We sell painted wooden showpieces through gift and home shops, and have no vehicle in the range. We want a wooden toy truck in the style of a 1920s delivery van, for display on a shelf and for pushing along a table by hand.

1. Volume: 500 a year, made in a few batches.
2. Looks: it must read at once as a van of that period, with an open cab and a closed load body. Customers see it mostly from the front and a little above.
3. Size: at least 220 mm long, so that it holds a shelf by itself. It must fit a display space 300 mm long, 120 mm wide and 190 mm high.
4. Mass: no more than 750 g, for posting.
5. Decoration: our painters add flowers, dots and lettering by hand. Each side of the load body needs a clear flat area of at least 90 x 60 mm.
6. Rolling: a push of 1 N starts it on a level table. The wheels must never rub on painted surfaces.
7. Standing: all four wheels within 0.5 mm of a flat table.
8. Handling: a hand resting anywhere on the roof with 30 N must neither break it nor tip it.
9. Knocks: whatever stands out must take 50 N. Small fretted decoration need only take a 15 N flick.
10. Environment: indoors, through dry heated winters and damp summers, without panels splitting.
11. Standards: it is sold as an ornament with no toy age grade, so small glued-on details are allowed.
12. Maker: a craft woodworking shop that paints by hand. It has no equipment for bending wood, and its finest routing cutter is 2 mm.

The designer's answer:

**What the truck has to survive**

It carries almost nothing, so handling sets the loads: 30 N on the roof, 50 N on anything that sticks out and 15 N on fretwork. The mass limit and the painted panels pull against each other, because large flat sides suggest a large body.

I settle on 254 mm long. The bumper is 102 mm wide, the rear fenders reach 104 mm, and the top of the roof rack is at 164 mm. From the front and above, the period shows in a faceted bonnet with an ornament, a wide windscreen board, lamps, sweeping fenders and a luggage rack, so the detail goes there.

**A hollow body on a solid spine**

A solid load body would be quick to make. At 112 x 96 x 102 mm and about 0.7 g/cm³ it weighs 770 g, over the limit by itself. Kept as wide but cut down to 90 mm long and 85 mm high, the least that carries the painted area above the fender, it still weighs about 510 g. That leaves 240 g, and the wheels, bonnet and chassis alone take about 250 g.

So the body is a box of 4 mm plywood. Solid boards that thin would move across the grain and split between summer and winter; plywood hardly moves. The ends and floor sit in 2 mm grooves and rebates in the sides. Each side has its wheel arch at mid-length, so one routed piece serves left and right.

Under bonnet, cab and body runs an acacia chassis, 52 x 10 x 242 mm, grain lengthwise. The bonnet is one acacia block of the same width and grain direction, so the two swell together.

The open cab is the weak link, since a roof on separate posts would rely on small glue joints at their feet. Instead each cab side is one 6 mm plywood panel from the bonnet's nose to the body. It is glued along the chassis and bonnet, housed in the body's front end, and cut away for the door opening. The windscreen stands on its open ledge, with the bonnet in front of its foot and the door heads behind its top. Nothing stands behind the foot, so a thick sheet leans slightly instead of jamming.

**Rolling without rubbing**

Wheels loose on a fixed axle would each have a bearing only 16 mm long. With 0.6 mm of clearance, the rim could wander by 0.6 / 16 x 25 = 0.9 mm, and each wheel would need a visible retainer. I glue both wheels to an 8 mm beech axle that turns in an 8.6 mm bore through a 65.8 mm acacia housing. One through bore also keeps the left and right wheels in line. Each housing sits in a 2 mm deep groove across the chassis.

The axle bottoms in blind sockets 12 mm deep, so lengths set the end play and no shim is needed: 94 - 2 x 12 - 65.8 - 2 x 1.6 = 1.0 mm. Four painted faces at 0.06 mm each bring it to 0.76 mm. Bought M8 washers, 1.6 mm thick, take the rubbing.

**Things that stick out**

The fender and running board are one profile routed from 13 mm plywood. Sawn from solid wood, the arch would have short grain, and the shop can't bend wood. Fifty newtons on the step's outer edge gives 50 x 13 = 650 Nmm. Over 40 mm of the 9 mm root that is 1.2 MPa, but it pulls the plies apart, so dowels run through the fender and cab side: two into the chassis and one into the bonnet. With no help from glue between the faces, the step's two dowels, on a 4 mm lever, would each pull 650 / 4 / 2 = 81 N, or 11 MPa, a small part of beech's strength.

The bumper meets the end grain of the chassis, where glue is poor, so two 4 mm dowels take the shear. They run right through the bumper, with 8 mm in each piece, and their ends show in its face; stopped short of the face, they would enter the bumper by only 4 mm, and I want twice that. A 50 N knock 48 mm off centre gives 2,400 Nmm. Over dowels 38 mm apart that is 63 N each, plus 25 N of direct load, or 7 MPa in shear, against about 14 MPa for beech.

Each lamp is a slice of 18 mm rod in a shallow cove, on one 4 mm dowel. A side knock at its axis gives 50 x 9 = 450 Nmm, which is 72 MPa in the dowel alone, against about 105 MPa for beech.

The ornament is a fretted plywood ring with its foot in a slot across the bonnet. Its 16 x 6 mm neck sees 15 x 25.5 = 383 Nmm, or 4 MPa.

Under the tail, a foot of 16 mm acacia is glued to the chassis, to stop the truck rocking back. It is as wide as the body, so that it also catches a hand on a rear corner of the roof. A 50 N knock from behind on its lower edge gives 50 x 29 = 1,450 Nmm, or 0.7 MPa over the 52 x 16 mm glue face.

**Making 500 a year**

No mould or die pays at this number. Sheet pieces are routed, most of them from 3, 4 or 6 mm stock, so inside corners are round, and the rack's mortises have relieved corners to take square tenons. The roof is one plywood board routed on both faces: arched above, flat below, with two raised fields that drop between the walls. Wheels are turned; the tread, inner face and socket are cut in one chucking so that they run true. Lamps, axles and dowels are cut from rod. The housings, bumper and bonnet are sawn and drilled, with a router for the bumper's coves and the bonnet's slot; the tail foot is only sawn; the chassis is a planed board, routed and drilled. Glue faces and bores stay free of paint.

**Putting it together**

The housings go into the chassis first, and the tail foot goes under it, flush with its end. Each cab side gets its dowels and fender as a sub-assembly. The left one is glued on, the bonnet slides onto its dowel, and the right one closes the front. The grille and windscreen follow.

The body is built aside, lowered behind the cab and pushed forward until the cab sides bottom in their grooves, so no panel has to be forced into a gap. Then come the roof, the rack, its pads and the ornament, the bumper with its dowels, and the lamps. Axles, washers and wheels go on last, with glue only in the wheel sockets; spare glue leaves through a vent.

**Check against the brief**

- Volume: not shown yet. Every process suits small batches, but the shop's hours for 500 trucks have still to be worked out.
- Looks: to be tested on customers. The open cab and closed body are there.
- Size: met, 254 x 104 x 164 mm.
- Mass: met at about 670 g. I had aimed for 500 g and missed that.
- Painted area: met, 112 x 77 mm above each rear fender.
- Push: met by calculation. With friction of 0.4, 6.6 N x 0.4 x 8 / 50 = 0.4 N.
- Rubbing: met between the wheels and the bodywork. The washers keep the wheels 1.6 mm off the housings. The tightest other gaps are 3 mm, beside the wheels and behind the bumper, and stay above 2 mm with the axle hard over. Out of sight, the washers do run on the painted inner faces of the wheels and the painted ends of the housings. That paint will wear, so this point stays open until both are masked bare where the washers run.
- Four wheels on the table: to be tested on glued-up trucks.
- Hand on the roof, breaking: met by calculation. The cab roof overhangs its side by 17 mm; 30 x 17 = 510 Nmm over a 40 mm strip 6.3 mm thick is 2 MPa. The door head is 11 mm deep; with all 30 N at the roof's front edge and no help from the windscreen, 30 x 63 = 1,890 Nmm is 16 MPa. Birch plywood on edge bears about 30 MPa, so the sheet must be birch or as strong.
- Hand on the roof, tipping: by calculation it can't fall over, thanks to the tail foot, but a hand near the tail still rocks it back. Whether the buyer allows that has to be asked; if not, the rear axle must move back, since a smaller gap under the foot would only lessen the rocking. Without the foot, I estimate the centre of mass 69 mm ahead of the rear axle, so only 6.3 x 69 = 435 Nmm would resist. The truck would hold 30 N to 14 mm behind the axle, about midway between the rack's cross rails, but only 17 N on the pads and 9 N on the rear rail. Curing that with the axle, even just for the rear rail, would put it some 29 mm further back, where the fender would run past the tail. Until the buyer has answered, I keep the axle at the body's middle. The foot ends 2 mm clear of the table, of which slack in the axle bore takes 0.3 mm, and its back edge is 52 mm behind the axle. It catches the truck after about 2 degrees, with the front wheels some 5 mm up. A hand at the very tail of the roof then presses 10 mm behind that edge: 30 x 10 = 300 Nmm, against 6.6 x 113 = 746 Nmm from the truck's own weight, which sets it back on its front wheels when the hand lifts. The foot shows from behind.
- Knocks of 50 N: met by calculation on the bumper, on the tail foot, at the middle of the running boards and at the middle of the rack's side rails, where 50 x 12 = 600 Nmm over 40 mm is 6 MPa. The windscreen's 10 x 6 mm posts beside the window see at most 50 x 39 / 4 = 488 Nmm, or 8 MPa. The boards' ends, the fender arches and the rack's glue joints still need a test. The lamps are to be tested: a knock at the top edge doubles the moment to 900 Nmm, more than the dowel can take without the glued cove. To carry it alone, the dowel must grow to 5 mm, at 73 MPa, in a bumper thick enough to hold it; neither is in the model yet.
- Flick of 15 N: to be tested. I estimate 9 MPa of bending in the thin ring. The ornament isn't meant for 50 N.
- Seasons: to be tested over a year; the wide thin panels are all plywood.
- Standards: met, as the brief calls for none. The lamps and ornament are small glued details.
- Maker: met, with no bent wood and no inside corner in a routed outline tighter than 1.1 mm radius.

One more weak spot is end play. With normal scatter in sawn lengths, I estimate that one axle in 14 will have less than 0.5 mm. It should still turn freely.

design.py (build123d, millimetres) builds the pieces and their assembly, and ends with product, the parts list, where each made piece names the folder of its shop programs. Its other words: bodies: what moves as one, the first standing still; joins: how the copies of a body hold; joints: a tree, each at 0 in the pose drawn; rolls: how it runs on the floor; order: each copy with the way it comes from, and how far; show: about six seconds of the product at work; along: threaded on before the wire is fixed; carries: the load of its use; yearly: how many are made in a year; spec: the ratings, loads, sizes and flows of such a product.

FILE: design.py
"""Wooden vintage truck. The bumper's face is y = 0, and the truck runs back along +y."""
from math import asin, degrees, radians, tan

from build123d import *

WIDTH, LENGTH = 102, 254
TIMBER = "acacia"
THIN, PANEL, BOARD = 3, 4, 6  # plywood sheets
HOUSED = 2  # depth of the grooves and rebates in plywood
FIT, GLUE = 0.4, 0.1  # room for a sheet at its thickest (EN 315), and for a film of glue
FINE_R = 1.1  # inside corners of the ornament and the cross rails, left by the finest cutter
RELIEF = 0.7  # a corner that takes a square edge is relieved by a FINE_R round, this far from both faces

# Running gear
WHEEL_D, WHEEL_W, WHEEL_ROUND = 50, 16, 2
DISH_D, DISH_DEPTH = 38, 2  # recess in the wheel's outer face
SOCKET_DEPTH = 12  # the axle bottoms in the wheel's blind bore, which sets the end play
VENT_D, GLUE_TRAP = 2.5, 1.5  # spare glue leaves by the vent, or stays in the bore's chamfer
AXLE_D, AXLE_BORE, END_PLAY = 8, 8.6, 1
WASHER_BORE, WASHER_D, WASHER_T = 8.4, 16, 1.6  # ISO 7089 M8
HOUSING, HOUSING_ROOM = 16, 25  # square bar, and the round notch that clears it in a cab side
AXLE_Z, FRONT_AXLE_Y = WHEEL_D / 2, 36
WHEEL_X = WIDTH / 2 - WHEEL_W
AXLE_L = 2 * (WHEEL_X + SOCKET_DEPTH)
HOUSING_L = 2 * (WHEEL_X - WASHER_T) - END_PLAY

# Chassis, bumper and lamps
DECK_Z = 41
CHASSIS_W = 52  # as wide as the bonnet
CHASSIS_T = 10
CHASSIS_Z = DECK_Z - CHASSIS_T
GROOVE_DEPTH = AXLE_Z + HOUSING / 2 - CHASSIS_Z
BUMPER_H, BUMPER_T, BUMPER_MITRE = 15, 8, 35
LAMP_D, LAMP_L, LAMP_X = 18, 10, 39
LAMP_SEAT = 1  # each lamp is bedded this deep in a cove of the bumper
SEAT_R, SEAT_Z = LAMP_D / 2 + GLUE, LAMP_D / 2 - LAMP_SEAT  # the cove's radius, and its axis above the bumper
DOWEL_D, DOWEL_L, DOWEL_ROOM = 4, 16, 2.5  # the room beyond a dowel takes the drill's point and spare glue
NOSE_DOWEL_X, NOSE_ENTRY = 19, BUMPER_T  # place, and the dowel's length in the bumper, which it runs right through
CHASSIS_HOLE, LAMP_HOLE = DOWEL_L - NOSE_ENTRY + DOWEL_ROOM, DOWEL_L / 2 + DOWEL_ROOM

# Bonnet, grille and ornament
BONNET_H, BONNET_TOP, SHOULDER_H = 40, 36, 9.5
GRILLE_W, GRILLE_H, GRILLE_TOP, GRILLE_SHOULDER = 42, 33, 22, 8
BONNET_Y = BUMPER_T + THIN
SLOT_Y, SLOT_W, SLOT_DEPTH = 17, BOARD + FIT, 6
RING_D, RING_BORE, RING_Z = 31.5, 24, 94.5
STAR_WAIST, STAR_TIP = 4.5, 2  # the tip's width before the cutter's rounds are added
FOOT_W, NECK_W = 20, 16  # the ornament's foot in the slot, at its bottom and its top

# Cab
EAVES_Z = 143
LEDGE_Z = DECK_Z + BONNET_H - SHOULDER_H
CAB_W = CHASSIS_W + 2 * BOARD
SCREEN_Y, SCREEN_W, COVE_H, COVE_R, WING_R = 71, 85, 13.5, 15, 4
WINDOW_W, WINDOW_H, WINDOW_R, WINDOW_Z = 65, 39, 5, 94
DOOR_HEAD_Z, DOOR_Y, DOOR_R = 132, 128, 10  # side opening, down to the ledge

# Body and fenders
BODY_Y, BODY_W = 142, 96
BODY_L, BODY_H = LENGTH - BODY_Y, EAVES_Z - DECK_Z
REAR_AXLE_Y = BODY_Y + BODY_L / 2
END_SETBACK = 4  # the ends stand this far inside the sides
END_Y = BODY_Y + END_SETBACK
END_W = BODY_W - 2 * (PANEL - HOUSED)
FLOOR_L = BODY_L - 2 * (END_SETBACK + PANEL)
CHASSIS_L = LENGTH - END_SETBACK - BUMPER_T
TAIL_FOOT_T, TAIL_GAP = HOUSING, 2  # a bar under the tail, this far off the table, stops the truck rocking back
ARCH_R, WELL_L, WELL_GAP, WELL_R = 29, 46, 3, 4  # room for the rear wheels
REAR_FENDER_R = 41  # an arc about the axle
FENDER_W, FENDER_T, FENDER_ROUND = 13, 7, 2
FENDER_R, FENDER_NOSE = 42, 27  # outer radius, and degrees ahead of the axle
STEP_T, STEP_SWEEP_R = 9, (12, 18)  # running board, and the bends into its top and its underside

# Three dowels a side run through fender and cab side: two into the chassis, one into the bonnet
SIDE_DOWEL_D, SIDE_ENTRY, STEP_DOWEL_Y = 3, 7, (100, 132)
SIDE_DOWEL_L, SIDE_HOLE = FENDER_W + BOARD + SIDE_ENTRY, SIDE_ENTRY + DOWEL_ROOM
STEP_DOWELS = [(y, CHASSIS_Z + STEP_T / 2) for y in STEP_DOWEL_Y]
CROWN_DOWEL = (FRONT_AXLE_Y, AXLE_Z + FENDER_R - FENDER_T / 2)
SIDE_DOWELS = [*STEP_DOWELS, CROWN_DOWEL]

# Roof and rack
ROOF_Y, ROOF_W, ROOF_EDGE, ROOF_CROWN = 65, 98, 4, 8
ROOF_L, ROOF_RISE = LENGTH - ROOF_Y, ROOF_CROWN - ROOF_EDGE
ROOF_R = (ROOF_W**2 / 4 + ROOF_RISE**2) / (2 * ROOF_RISE)
# Under the roof two raised fields drop between the walls: width, front and back
CAB_FIELD = (CHASSIS_W - 2 * FIT, SCREEN_Y + BOARD + HOUSED, DOOR_Y)
BODY_FIELD = (BODY_W - 2 * (PANEL + FIT), REAR_AXLE_Y - FLOOR_L / 2 + FIT, REAR_AXLE_Y + FLOOR_L / 2 - FIT)
RACK_Y, RACK_W, RAIL_END_R = 134, 92, 4
RAIL_TOP, RAIL_CROWN = 17, 21  # above the eaves: the side rails, and the middle of the cross rails
RACK_INSIDE = RACK_W - 2 * PANEL
RAIL_SEAT = 3  # floor of the side rails' grooves above the eaves
GROOVE_R, GROOVE_LEAD = 1.6, 1.2  # these grooves end round, just ahead of the rails
CROSS_RAIL_Y = (170, LENGTH - END_SETBACK - PANEL)  # the side rails run on past the rear one to close its mortises
TENON_H, TENON_Z = 5, 10.5  # height, and middle above the eaves
GAP_W, GAP_H, GAP_X = 16.5, 7, 16.5
PAD_W, PAD_L, PAD_R, PAD_X, PAD_Y = 31, 36, 5, 16.5, 223

SIDES = (-1, 1)
AXLES = (FRONT_AXLE_Y, REAR_AXLE_Y)

# Holes for the side dowels, each as its mouth on the piece and its direction
CHASSIS_HOLES = [((s * CHASSIS_W / 2, y - BUMPER_T, z - CHASSIS_Z), (-s, 0, 0)) for s in SIDES for y, z in STEP_DOWELS]
BONNET_HOLES = [((s * CHASSIS_W / 2, CROWN_DOWEL[0] - BONNET_Y, CROWN_DOWEL[1] - DECK_Z), (-s, 0, 0)) for s in SIDES]

UP = (Align.CENTER, Align.MIN)
CORNER = (Align.MIN, Align.MIN)
ON_BASE = (Align.CENTER, Align.CENTER, Align.MIN)


def shouldered(width, height, top, shoulder):
    """Outline of the bonnet and the grille: a rectangle with clipped top corners."""
    half = [(width / 2, 0), (width / 2, height - shoulder), (top / 2, height)]
    return half + [(-x, y) for x, y in reversed(half)]


def groove_pair(inside, sheet):
    """Spacing and width of the grooves for two sheets whose inner faces are set this far apart."""
    return inside + sheet + FIT - GLUE, sheet + FIT + GLUE


def mouths(holes):
    return Locations(*[Plane(mouth, z_dir=-Vector(way)) for mouth, way in holes])


def make_chassis():
    with BuildPart() as chassis:
        Box(CHASSIS_W, CHASSIS_L, CHASSIS_T, align=(Align.CENTER, Align.MIN, Align.MIN))
        with Locations(*[(0, y - BUMPER_T) for y in AXLES]):
            Box(CHASSIS_W, HOUSING + FIT, GROOVE_DEPTH, align=ON_BASE, mode=Mode.SUBTRACT)
        with BuildSketch(Plane.XZ):
            with Locations((-NOSE_DOWEL_X, CHASSIS_T / 2), (NOSE_DOWEL_X, CHASSIS_T / 2)):
                Circle((DOWEL_D + GLUE) / 2)
        extrude(amount=-CHASSIS_HOLE, mode=Mode.SUBTRACT)
        with mouths(CHASSIS_HOLES):
            Hole((SIDE_DOWEL_D + GLUE) / 2, SIDE_HOLE)
    return chassis.part


def make_axle_housing():
    with BuildPart() as housing:
        with BuildSketch(Plane.YZ):
            Rectangle(HOUSING, HOUSING)
            Circle(AXLE_BORE / 2, mode=Mode.SUBTRACT)
        extrude(amount=HOUSING_L / 2, both=True)
    return housing.part


def make_tail_foot():
    """The origin is the middle of the upper rear edge."""
    with BuildPart() as foot:
        Box(BODY_W, TAIL_FOOT_T, CHASSIS_Z - TAIL_GAP, align=(Align.CENTER, Align.MAX, Align.MAX))
    return foot.part


def make_axle():
    with BuildPart() as axle:
        Cylinder(AXLE_D / 2, AXLE_L, rotation=(0, 90, 0))
    return axle.part


def make_wheel():
    """The inner face is on z = 0."""
    with BuildPart() as wheel:
        Cylinder(WHEEL_D / 2, WHEEL_W, align=ON_BASE)
        fillet(wheel.edges().filter_by(GeomType.CIRCLE), WHEEL_ROUND)
        with Locations((0, 0, WHEEL_W - DISH_DEPTH)):
            Cone(DISH_D / 2 - DISH_DEPTH, DISH_D / 2, DISH_DEPTH, align=ON_BASE, mode=Mode.SUBTRACT)
        Cylinder((AXLE_D + GLUE) / 2, SOCKET_DEPTH, align=ON_BASE, mode=Mode.SUBTRACT)
        chamfer(wheel.edges().group_by(Axis.Z)[0].sort_by(SortBy.RADIUS)[0], GLUE_TRAP)
        Hole(VENT_D / 2)
    return wheel.part


def make_bumper():
    """The origin is the middle of the upper front edge."""
    face = WIDTH / 2 - BUMPER_T * tan(radians(BUMPER_MITRE))
    with BuildPart() as bumper:
        with BuildSketch():
            Polygon((-face, 0), (face, 0), (WIDTH / 2, BUMPER_T), (-WIDTH / 2, BUMPER_T), align=None)
        extrude(amount=-BUMPER_H)
        with Locations((-LAMP_X, BUMPER_T / 2), (LAMP_X, BUMPER_T / 2)):
            Hole((DOWEL_D + GLUE) / 2, LAMP_SEAT + LAMP_HOLE)
        with BuildSketch(Plane.XZ):  # coves for the lamps
            with Locations((-LAMP_X, SEAT_Z), (LAMP_X, SEAT_Z)):
                Circle(SEAT_R)
        extrude(amount=-BUMPER_T, mode=Mode.SUBTRACT)
        with BuildSketch(Plane.XZ.offset(-BUMPER_T)):
            with Locations((-NOSE_DOWEL_X, -CHASSIS_T / 2), (NOSE_DOWEL_X, -CHASSIS_T / 2)):
                Circle((DOWEL_D + GLUE) / 2)
        extrude(amount=NOSE_ENTRY, mode=Mode.SUBTRACT)
    return bumper.part


def make_headlamp():
    with BuildPart() as lamp:
        with BuildSketch(Plane.XZ):
            Circle(LAMP_D / 2)
        extrude(amount=-LAMP_L)
        with Locations((0, BUMPER_T / 2, -LAMP_D / 2)):
            Cylinder((DOWEL_D + GLUE) / 2, LAMP_HOLE, align=ON_BASE, mode=Mode.SUBTRACT)
    return lamp.part


def make_dowel():
    with BuildPart() as dowel:
        Cylinder(DOWEL_D / 2, DOWEL_L)
    return dowel.part


def make_side_dowel():
    with BuildPart() as dowel:
        Cylinder(SIDE_DOWEL_D / 2, SIDE_DOWEL_L, align=ON_BASE)
    return dowel.part


def make_bonnet():
    with BuildPart() as bonnet:
        with BuildSketch(Plane.XZ):
            Polygon(*shouldered(CHASSIS_W, BONNET_H, BONNET_TOP, SHOULDER_H), align=None)
        extrude(amount=BONNET_Y - SCREEN_Y)
        with BuildSketch(Plane.XY.offset(BONNET_H)):  # slot for the ornament
            with Locations((0, SLOT_Y - BONNET_Y)):
                Rectangle(CHASSIS_W, SLOT_W, align=UP)
        extrude(amount=-SLOT_DEPTH, mode=Mode.SUBTRACT)
        with mouths(BONNET_HOLES):
            Hole((SIDE_DOWEL_D + GLUE) / 2, SIDE_HOLE)
    return bonnet.part


def make_grille():
    with BuildPart() as grille:
        with BuildSketch():
            Polygon(*shouldered(GRILLE_W, GRILLE_H, GRILLE_TOP, GRILLE_SHOULDER), align=None)
        extrude(amount=THIN)
    return grille.part


def make_ornament():
    """A ring round a three-pointed star, on a foot."""
    spread = 60 - degrees(asin(STAR_TIP / RING_BORE))
    ends = [Vector(RING_BORE / 2, 0).rotate(Axis.Z, a) for a in (-spread, spread)]
    with BuildSketch() as opening:
        with BuildLine():
            ThreePointArc(ends[0], (RING_BORE / 2, 0), ends[1])
            ThreePointArc(ends[1], (STAR_WAIST, 0), ends[0])
        make_face()
        fillet(opening.vertices(), FINE_R)
    neck = DECK_Z + BONNET_H - RING_Z
    foot = neck - SLOT_DEPTH
    with BuildPart() as ornament:
        with BuildSketch() as outline:
            Circle(RING_D / 2)
            Polygon((-FOOT_W / 2, foot), (FOOT_W / 2, foot), (NECK_W / 2, neck), (-NECK_W / 2, neck), align=None)
            fillet(outline.vertices().group_by(Axis.Y)[1], FINE_R)
            with PolarLocations(0, 3, start_angle=-90):
                add(opening.sketch, mode=Mode.SUBTRACT)
        extrude(amount=BOARD)
    return ornament.part


def make_cab_side():
    """Runs from the bonnet's nose into the body's front end. The origin is on the floor, under the bumper's face."""
    head, back = SCREEN_Y + BOARD + GLUE, END_Y + HOUSED
    with BuildPart() as side:
        with BuildSketch() as outline:
            Polygon((BONNET_Y, CHASSIS_Z), (back, CHASSIS_Z), (back, EAVES_Z), (head, EAVES_Z), (head, DOOR_HEAD_Z),
                    (DOOR_Y, DOOR_HEAD_Z), (DOOR_Y, LEDGE_Z), (BONNET_Y, LEDGE_Z), align=None)
            fillet(outline.vertices().group_by(Axis.X)[-2], DOOR_R)
            with Locations((FRONT_AXLE_Y, AXLE_Z)):
                Circle(HOUSING_ROOM / 2, mode=Mode.SUBTRACT)
            with Locations(*SIDE_DOWELS):
                Circle((SIDE_DOWEL_D + GLUE) / 2, mode=Mode.SUBTRACT)
        extrude(amount=BOARD / 2, both=True)
    return side.part


def make_windscreen():
    """Stands on the open ledges, against the bonnet. Nothing is behind its foot, so a thick sheet can't jam."""
    height = EAVES_Z - LEDGE_Z
    with BuildPart() as screen:
        with BuildSketch() as outline:
            with BuildLine():
                Line((0, 0), (CAB_W / 2, 0))
                RadiusArc((CAB_W / 2, 0), (SCREEN_W / 2, COVE_H), COVE_R)
                Polyline((SCREEN_W / 2, COVE_H), (SCREEN_W / 2, height), (0, height))
                mirror(about=Plane.YZ)
            make_face()
            fillet(outline.vertices().group_by(Axis.Y)[1], WING_R)
            with Locations((0, WINDOW_Z - LEDGE_Z)):
                RectangleRounded(WINDOW_W, WINDOW_H, WINDOW_R, align=UP, mode=Mode.SUBTRACT)
        extrude(amount=BOARD)
    return screen.part


def make_body_side():
    """The inner face is up."""
    spacing, width = groove_pair(FLOOR_L, PANEL)
    with BuildPart() as side:
        with BuildSketch():
            Rectangle(BODY_L, BODY_H, align=UP)
            with Locations((0, AXLE_Z - DECK_Z)):
                Circle(ARCH_R, mode=Mode.SUBTRACT)
        extrude(amount=PANEL)
        with BuildSketch(Plane.XY.offset(PANEL)):
            with GridLocations(spacing, 0, 2, 1):  # grooves for the ends
                Rectangle(width, BODY_H, align=UP)
            Rectangle(FLOOR_L, PANEL + FIT, align=UP)  # rebate for the floor
        extrude(amount=-HOUSED, mode=Mode.SUBTRACT)
    return side.part


def make_rear_end():
    with BuildPart() as end:
        with BuildSketch():
            Rectangle(END_W, BODY_H, align=UP)
        extrude(amount=PANEL)
    return end.part


def make_front_end():
    """Grooved for the cab sides, which centre the body and stop it as it is pushed forward."""
    spacing, width = groove_pair(CHASSIS_W, BOARD)
    with BuildPart() as end:
        add(make_rear_end())
        with BuildSketch(Plane.XY.offset(PANEL)):
            with GridLocations(spacing, 0, 2, 1):
                Rectangle(width, BODY_H, align=UP)
        extrude(amount=-HOUSED, mode=Mode.SUBTRACT)
    return end.part


def make_body_floor():
    well = END_W / 2 - WHEEL_X + WELL_GAP
    with BuildPart() as floor:
        with BuildSketch():
            Rectangle(END_W, FLOOR_L)
            with GridLocations(END_W, 0, 2, 1):
                RectangleRounded(2 * well, WELL_L, WELL_R, mode=Mode.SUBTRACT)
        extrude(amount=PANEL)
    return floor.part


def make_front_fender():
    """Fender and running board in one. The origin is on the floor, under the bumper's face."""
    with BuildPart() as fender:
        with BuildSketch() as outline:
            with BuildLine():
                faces = []  # the top, then the underside
                for radius, z, bend in zip((FENDER_R, FENDER_R - FENDER_T), (CHASSIS_Z + STEP_T, CHASSIS_Z), STEP_SWEEP_R):
                    turn = degrees(asin((z - AXLE_Z + bend) / (radius + bend)))
                    arch = CenterArc((FRONT_AXLE_Y, AXLE_Z), radius, 90 + FENDER_NOSE, turn - 90 - FENDER_NOSE)
                    sweep_in = JernArc(arch @ 1, arch % 1, bend, 90 - turn)
                    step = Line(sweep_in @ 1, (END_Y, z))
                    faces.append((arch @ 0, step @ 1))
                for top, under in zip(*faces):
                    Line(top, under)
            make_face()
            fillet(outline.vertices().sort_by(Axis.X)[0], FENDER_ROUND)
            with Locations(*SIDE_DOWELS):
                Circle((SIDE_DOWEL_D + GLUE) / 2, mode=Mode.SUBTRACT)
        extrude(amount=FENDER_W / 2, both=True, dir=(0, 0, 1))
    return fender.part


def make_rear_fender():
    """Lies flush with the body side's arch and lower edge. The origin is on the rear axle."""
    with BuildPart() as fender:
        with BuildSketch():
            Circle(REAR_FENDER_R)
            Circle(ARCH_R, mode=Mode.SUBTRACT)
            with Locations((0, DECK_Z - AXLE_Z)):
                Rectangle(BODY_L, BODY_H, align=UP, mode=Mode.INTERSECT)
        extrude(amount=PANEL / 2, both=True)
    return fender.part


def make_roof():
    """One arched board over cab and body. The origin is at the eaves, above the bumper's face."""
    with BuildPart() as roof:
        with BuildSketch(Plane.XZ.offset(-ROOF_Y)):
            Rectangle(ROOF_W, ROOF_CROWN + 1, align=UP)
            with Locations((0, ROOF_CROWN - ROOF_R)):
                Circle(ROOF_R, mode=Mode.INTERSECT)
        extrude(amount=-ROOF_L)
        with BuildSketch():
            for width, front, back in (CAB_FIELD, BODY_FIELD):
                with Locations((0, front)):
                    Rectangle(width, back - front, align=UP)
        extrude(amount=-HOUSED)
        spacing, width = groove_pair(RACK_INSIDE, PANEL)
        with BuildSketch(Plane.XY.offset(RAIL_SEAT)):  # grooves for the side rails, open at the tail
            with Locations(*[(s * spacing / 2, RACK_Y - GROOVE_LEAD) for s in SIDES]):
                RectangleRounded(width, ROOF_L, GROOVE_R, align=UP)
        extrude(amount=ROOF_CROWN, mode=Mode.SUBTRACT)
    return roof.part


def make_side_rail():
    """The origin is at the eaves, above the bumper's face."""
    width, height = PANEL + FIT, TENON_H + FIT
    with BuildPart() as rail:
        with BuildSketch() as outline:
            with Locations((RACK_Y, RAIL_SEAT)):
                Rectangle(LENGTH - RACK_Y, RAIL_TOP - RAIL_SEAT, align=CORNER)
            fillet(outline.vertices().group_by(Axis.Y)[-1], RAIL_END_R)
            with Locations(*[(y + PANEL / 2, TENON_Z) for y in CROSS_RAIL_Y]):  # mortises
                Rectangle(width, height, mode=Mode.SUBTRACT)
                with GridLocations(width - 2 * RELIEF, height - 2 * RELIEF, 2, 2):
                    Circle(FINE_R, mode=Mode.SUBTRACT)
        extrude(amount=PANEL / 2, both=True)
    return rail.part


def make_cross_rail():
    """The eaves are y = 0."""
    half, roof_axis = RACK_INSIDE / 2, (0, ROOF_CROWN - ROOF_R)
    with BuildSketch() as gaps:
        with GridLocations(2 * GAP_X, 0, 2, 1):
            Rectangle(GAP_W, RAIL_CROWN, align=UP)
        with Locations(roof_axis):
            Circle(ROOF_R + GAP_H, mode=Mode.INTERSECT)
        fillet(gaps.vertices().filter_by_position(Axis.Y, ROOF_CROWN, RAIL_CROWN), FINE_R)
    with BuildPart() as rail:
        with BuildSketch():
            with BuildLine():
                Polyline((-half, RAIL_TOP), (-half, 0), (half, 0), (half, RAIL_TOP))
                ThreePointArc((half, RAIL_TOP), (0, RAIL_CROWN), (-half, RAIL_TOP))
            make_face()
            with Locations(roof_axis):
                Circle(ROOF_R + GLUE, mode=Mode.SUBTRACT)
            add(gaps.sketch, mode=Mode.SUBTRACT)
            with Locations((0, TENON_Z)):  # tenons
                with GridLocations(RACK_W - PANEL, 0, 2, 1):
                    Rectangle(PANEL, TENON_H)
                with GridLocations(RACK_INSIDE + 2 * RELIEF, TENON_H + 2 * RELIEF, 2, 2):
                    Circle(FINE_R, mode=Mode.SUBTRACT)
        extrude(amount=PANEL, dir=(0, 0, 1))
    return rail.part


def make_rack_pad():
    """The underside is hollowed to the roof. The origin is the middle of the hollow."""
    with BuildPart() as pad:
        with BuildSketch(Plane.XY.offset(THIN)):
            RectangleRounded(PAD_W, PAD_L, PAD_R)
        extrude(amount=-PANEL)
        with Locations((0, 0, -ROOF_R)):
            Cylinder(ROOF_R, PAD_L + 2, rotation=(90, 0, 0), mode=Mode.SUBTRACT)
    return pad.part


def make_washer():
    with BuildPart() as washer:
        Cylinder(WASHER_D / 2, WASHER_T, align=ON_BASE)
        Hole(WASHER_BORE / 2)
    return washer.part


FACING = Rot(90, 0, 0)  # a flat piece stood up, its upper face to the front
ALONG = Rot(90, 90, 0)  # a flat piece stood up along the truck, its upper face to +x
OUTWARD = {-1: Rot(0, -90, 0), 1: Rot(0, 90, 0)}
PAD_TILT = degrees(asin(PAD_X / ROOF_R))

if __name__ == "__main__":
    wheel, washer, dowel, cross_rail, body_side = make_wheel(), make_washer(), make_dowel(), make_cross_rail(), make_body_side()
    assembly = Compound(children=[
        Pos(0, BUMPER_T, CHASSIS_Z) * make_chassis(),  # Chassis-1
        *[Pos(0, y, AXLE_Z) * make_axle_housing() for y in AXLES],  # Axle housing
        Pos(0, LENGTH - END_SETBACK, CHASSIS_Z) * make_tail_foot(),  # Tail foot-1
        *[Pos(0, y, AXLE_Z) * make_axle() for y in AXLES],  # Axle
        *[Pos(s * HOUSING_L / 2, y, AXLE_Z) * OUTWARD[s] * washer for y in AXLES for s in SIDES],  # Washer
        *[Pos(s * WHEEL_X, y, AXLE_Z) * OUTWARD[s] * wheel for y in AXLES for s in SIDES],  # Wheel
        Pos(0, 0, DECK_Z) * make_bumper(),  # Bumper-1
        *[Pos(s * NOSE_DOWEL_X, BUMPER_T - NOSE_ENTRY + DOWEL_L / 2, DECK_Z - CHASSIS_T / 2) * FACING * dowel for s in SIDES],  # Dowel
        *[Pos(s * LAMP_X, BUMPER_T / 2, DECK_Z - LAMP_SEAT) * dowel for s in SIDES],  # Dowel
        *[Pos(s * LAMP_X, 0, DECK_Z + SEAT_Z) * make_headlamp() for s in SIDES],  # Headlamp
        Pos(0, BONNET_Y, DECK_Z) * make_bonnet(),  # Bonnet-1
        Pos(0, BONNET_Y, DECK_Z) * FACING * make_grille(),  # Grille-1
        Pos(0, SLOT_Y + (SLOT_W + BOARD) / 2, RING_Z) * FACING * make_ornament(),  # Ornament-1
        *[Pos(s * (CAB_W - BOARD) / 2, 0, 0) * ALONG * make_cab_side() for s in SIDES],  # Cab side
        *[Pos(s * (CAB_W + FENDER_W) / 2, 0, 0) * ALONG * make_front_fender() for s in SIDES],  # Front fender
        *[Pos(s * (CHASSIS_W / 2 - SIDE_ENTRY), y, z) * OUTWARD[s] * make_side_dowel() for s in SIDES for y, z in SIDE_DOWELS],  # Side dowel
        Pos(0, SCREEN_Y + BOARD, LEDGE_Z) * FACING * make_windscreen(),  # Windscreen-1
        Pos(0, REAR_AXLE_Y, DECK_Z) * make_body_floor(),  # Body floor-1
        Pos(0, END_Y + PANEL, DECK_Z) * FACING * make_front_end(),  # Front end-1
        Pos(0, LENGTH - END_SETBACK, DECK_Z) * FACING * make_rear_end(),  # Rear end-1
        *[Pos(s * BODY_W / 2, REAR_AXLE_Y, DECK_Z) * Rot(90, -s * 90, 0) * body_side for s in SIDES],  # Body side
        *[Pos(s * (BODY_W + PANEL) / 2, REAR_AXLE_Y, AXLE_Z) * ALONG * make_rear_fender() for s in SIDES],  # Rear fender
        Pos(0, 0, EAVES_Z) * make_roof(),  # Roof-1
        *[Pos(s * (RACK_W - PANEL) / 2, 0, EAVES_Z) * ALONG * make_side_rail() for s in SIDES],  # Side rail
        Pos(0, CROSS_RAIL_Y[0] + PANEL, EAVES_Z) * FACING * cross_rail,  # Front cross rail-1
        Pos(0, CROSS_RAIL_Y[1] + PANEL, EAVES_Z) * FACING * cross_rail,  # Rear cross rail-1
        *[Pos(0, PAD_Y, EAVES_Z + ROOF_CROWN - ROOF_R) * Rot(0, s * PAD_TILT, 0) * Pos(0, 0, ROOF_R + GLUE) * make_rack_pad() for s in SIDES],  # Rack pad
    ])


def made(folder, material, colour):
    return {"folder": folder, "material": material, "finish": colour}


def glued(copy, *others):
    return [[copy, other, "glue"] for other in others]


def put(way, travel, *copies):
    return {"put": list(copies), "from": way, "travel": travel}


BLACK, RED, BLUE = "#151210 paint", "#c42a14 paint", "#14688e paint"
ABOVE, BELOW, FRONT, BACK, LEFT, RIGHT = [0, 0, 1], [0, 0, -1], [0, -1, 0], [0, 1, 0], [-1, 0, 0], [1, 0, 0]
KNOCK, FLICK = 50, 15  # newtons: on the truck, and on its fretted ornament
DOWELS_OF = {n: [f"Side dowel-{3 * n - k}" for k in (2, 1, 0)] for n in (1, 2)}

product = {
    "name": "Wooden vintage truck",
    "yearly": 500,
    "pieces": {
        "Chassis": made("chassis", TIMBER, BLACK),
        "Axle housing": made("axle_housing", TIMBER, BLACK),
        "Tail foot": made("tail_foot", TIMBER, BLACK),
        "Axle": made("axle", "beech", "beech"),
        "Wheel": made("wheel", TIMBER, BLACK),
        "Bumper": made("bumper", TIMBER, BLACK),
        "Dowel": made("dowel", "beech", "beech"),
        "Side dowel": made("side_dowel", "beech", "beech"),
        "Headlamp": made("headlamp", TIMBER, "#e8e8dc paint"),
        "Bonnet": made("bonnet", TIMBER, "#1c5a24 paint"),
        "Grille": made("grille", "plywood", RED),
        "Ornament": made("ornament", "plywood", "#e6b412 paint"),
        "Cab side": made("cab_side", "plywood", BLACK),
        "Windscreen": made("windscreen", "plywood", "#96141a paint"),
        "Body floor": made("body_floor", "plywood", BLACK),
        "Front end": made("front_end", "plywood", BLACK),
        "Rear end": made("rear_end", "plywood", BLACK),
        "Body side": made("body_side", "plywood", RED),
        "Front fender": made("front_fender", "plywood", BLUE),
        "Rear fender": made("rear_fender", "plywood", BLACK),
        "Roof": made("roof", "plywood", RED),
        "Side rail": made("side_rail", "plywood", BLACK),
        "Front cross rail": made("cross_rail", "plywood", BLACK),
        "Rear cross rail": made("cross_rail", "plywood", BLUE),
        "Rack pad": made("rack_pad", "plywood", "#74202a paint"),
        "Washer": {"bought": "ISO7089 M8"},
    },
    # The washers lie loose on the axles, and are counted with the frame
    "bodies": {"frame": ["Chassis-1"], "front wheels": ["Axle-1", "Wheel-1", "Wheel-2"], "rear wheels": ["Axle-2", "Wheel-3", "Wheel-4"]},
    "joins": [
        *glued("Chassis-1", "Axle housing-1", "Axle housing-2", "Tail foot-1", "Bonnet-1", "Body floor-1", "Dowel-1", "Dowel-2", "Bumper-1"),
        *glued("Bumper-1", "Dowel-1", "Dowel-2", "Dowel-3", "Dowel-4"),
        *glued("Bonnet-1", "Grille-1", "Ornament-1", "Windscreen-1"),
        *glued("Roof-1", "Windscreen-1", "Front cross rail-1", "Rear cross rail-1", "Rack pad-1", "Rack pad-2"),
        *glued("Front end-1", "Chassis-1", "Body floor-1", "Roof-1"),
        *glued("Rear end-1", "Chassis-1", "Body floor-1", "Roof-1"),
        *glued("Axle-1", "Wheel-1", "Wheel-2"),
        *glued("Axle-2", "Wheel-3", "Wheel-4"),
        *[join for n, dowels in DOWELS_OF.items() for join in (
            *glued(f"Headlamp-{n}", f"Dowel-{n + 2}", "Bumper-1"),
            *glued(f"Cab side-{n}", "Chassis-1", "Bonnet-1", "Windscreen-1", "Roof-1", "Front end-1", *dowels),
            *glued(f"Front fender-{n}", f"Cab side-{n}", *dowels),
            *glued("Chassis-1", *dowels[:2]),
            *glued("Bonnet-1", dowels[2]),
            *glued(f"Body side-{n}", "Body floor-1", "Front end-1", "Rear end-1", "Roof-1", f"Rear fender-{n}"),
            *glued(f"Side rail-{n}", "Roof-1", "Front cross rail-1", "Rear cross rail-1"))],
    ],
    "joints": [
        {"name": "front axle", "type": "hinge", "on": "frame", "moves": "front wheels", "at": [0, FRONT_AXLE_Y, AXLE_Z], "axis": RIGHT},
        {"name": "rear axle", "type": "hinge", "on": "frame", "moves": "rear wheels", "at": [0, REAR_AXLE_Y, AXLE_Z], "axis": RIGHT},
    ],
    "rolls": {"along": FRONT, "wheels": [["front axle", "Wheel-1"], ["rear axle", "Wheel-3"]]},
    "order": [
        {"put": ["Chassis-1"]},
        put(BELOW, 20, "Axle housing-1", "Axle housing-2", "Tail foot-1"),
        {"group": "left side", "steps": [{"put": ["Cab side-1"]}, put(LEFT, 30, *DOWELS_OF[1]), put(LEFT, 20, "Front fender-1")]},
        {"group": "right side", "steps": [{"put": ["Cab side-2"]}, put(RIGHT, 30, *DOWELS_OF[2]), put(RIGHT, 20, "Front fender-2")]},
        put(LEFT, 20, "@left side"),
        put(RIGHT, 60, "Bonnet-1"),
        put(RIGHT, 20, "@right side"),
        put(FRONT, 20, "Grille-1"),
        put(ABOVE, 80, "Windscreen-1"),
        {"group": "body", "steps": [
            {"put": ["Body side-1"]}, put(RIGHT, 20, "Front end-1", "Rear end-1"), put(BELOW, 20, "Body floor-1"),
            put(RIGHT, 20, "Body side-2"), put(LEFT, 20, "Rear fender-1"), put(RIGHT, 20, "Rear fender-2")]},
        {"put": ["@body"], "path": [[0, 2 * HOUSED, 0], [0, 0, 110]]},  # pushed forward until the cab sides bottom in their grooves
        put(ABOVE, 20, "Roof-1"),
        {"group": "rack", "steps": [{"put": ["Side rail-1"]}, put(RIGHT, 20, "Front cross rail-1", "Rear cross rail-1"), put(RIGHT, 20, "Side rail-2")]},
        put(ABOVE, 20, "@rack"),
        put(ABOVE, 20, "Rack pad-1", "Rack pad-2", "Ornament-1"),
        {"group": "bumper", "steps": [{"put": ["Bumper-1"]}, put(BACK, 20, "Dowel-1", "Dowel-2")]},  # the dowels are pushed through, flush with the bumper's face
        put(FRONT, 20, "@bumper"),
        put(ABOVE, 20, "Dowel-3", "Dowel-4"),
        put(ABOVE, 40, "Headlamp-1", "Headlamp-2"),
        put(LEFT, 110, "Axle-1", "Axle-2"),
        put(LEFT, 30, "Washer-1", "Washer-3"),
        put(RIGHT, 30, "Washer-2", "Washer-4"),
        put(LEFT, 30, "Wheel-1", "Wheel-3"),  # glue goes in the bores only, and each wheel is pushed right home
        put(RIGHT, 30, "Wheel-2", "Wheel-4"),
    ],
    "show": [{"move": {"roll": 200}, "seconds": 3}, {"move": {"roll": 0}, "seconds": 3}],
    "carries": [{"on": ["Roof-1"], "newtons": 30}],  # a hand resting on the roof; the rack is for show
    "spec": {
        "size": [LENGTH, BODY_W + 2 * PANEL, EAVES_Z + RAIL_CROWN],
        "grams": 500,
        "loads": [  # a knock on what stands out
            {"on": "Ornament-1", "newtons": FLICK, "way": BACK, "at": [0, SLOT_Y, RING_Z + RING_BORE / 2]},
            {"on": "Headlamp-2", "newtons": KNOCK, "way": LEFT, "at": [LAMP_X + LAMP_D / 2, BUMPER_T / 2, DECK_Z + SEAT_Z]},
            {"on": "Bumper-1", "newtons": KNOCK, "way": BELOW, "at": [LAMP_X + LAMP_D / 2, BUMPER_T, DECK_Z]},
            {"on": "Front fender-2", "newtons": KNOCK, "way": BELOW, "at": [CAB_W / 2 + FENDER_W, sum(STEP_DOWEL_Y) / 2, CHASSIS_Z + STEP_T]},
            {"on": "Side rail-2", "newtons": KNOCK, "way": LEFT, "at": [RACK_W / 2, REAR_AXLE_Y, EAVES_Z + RAIL_TOP]},
            {"on": "Tail foot-1", "newtons": KNOCK, "way": FRONT, "at": [0, LENGTH - END_SETBACK, TAIL_GAP]},
        ],
    },
}
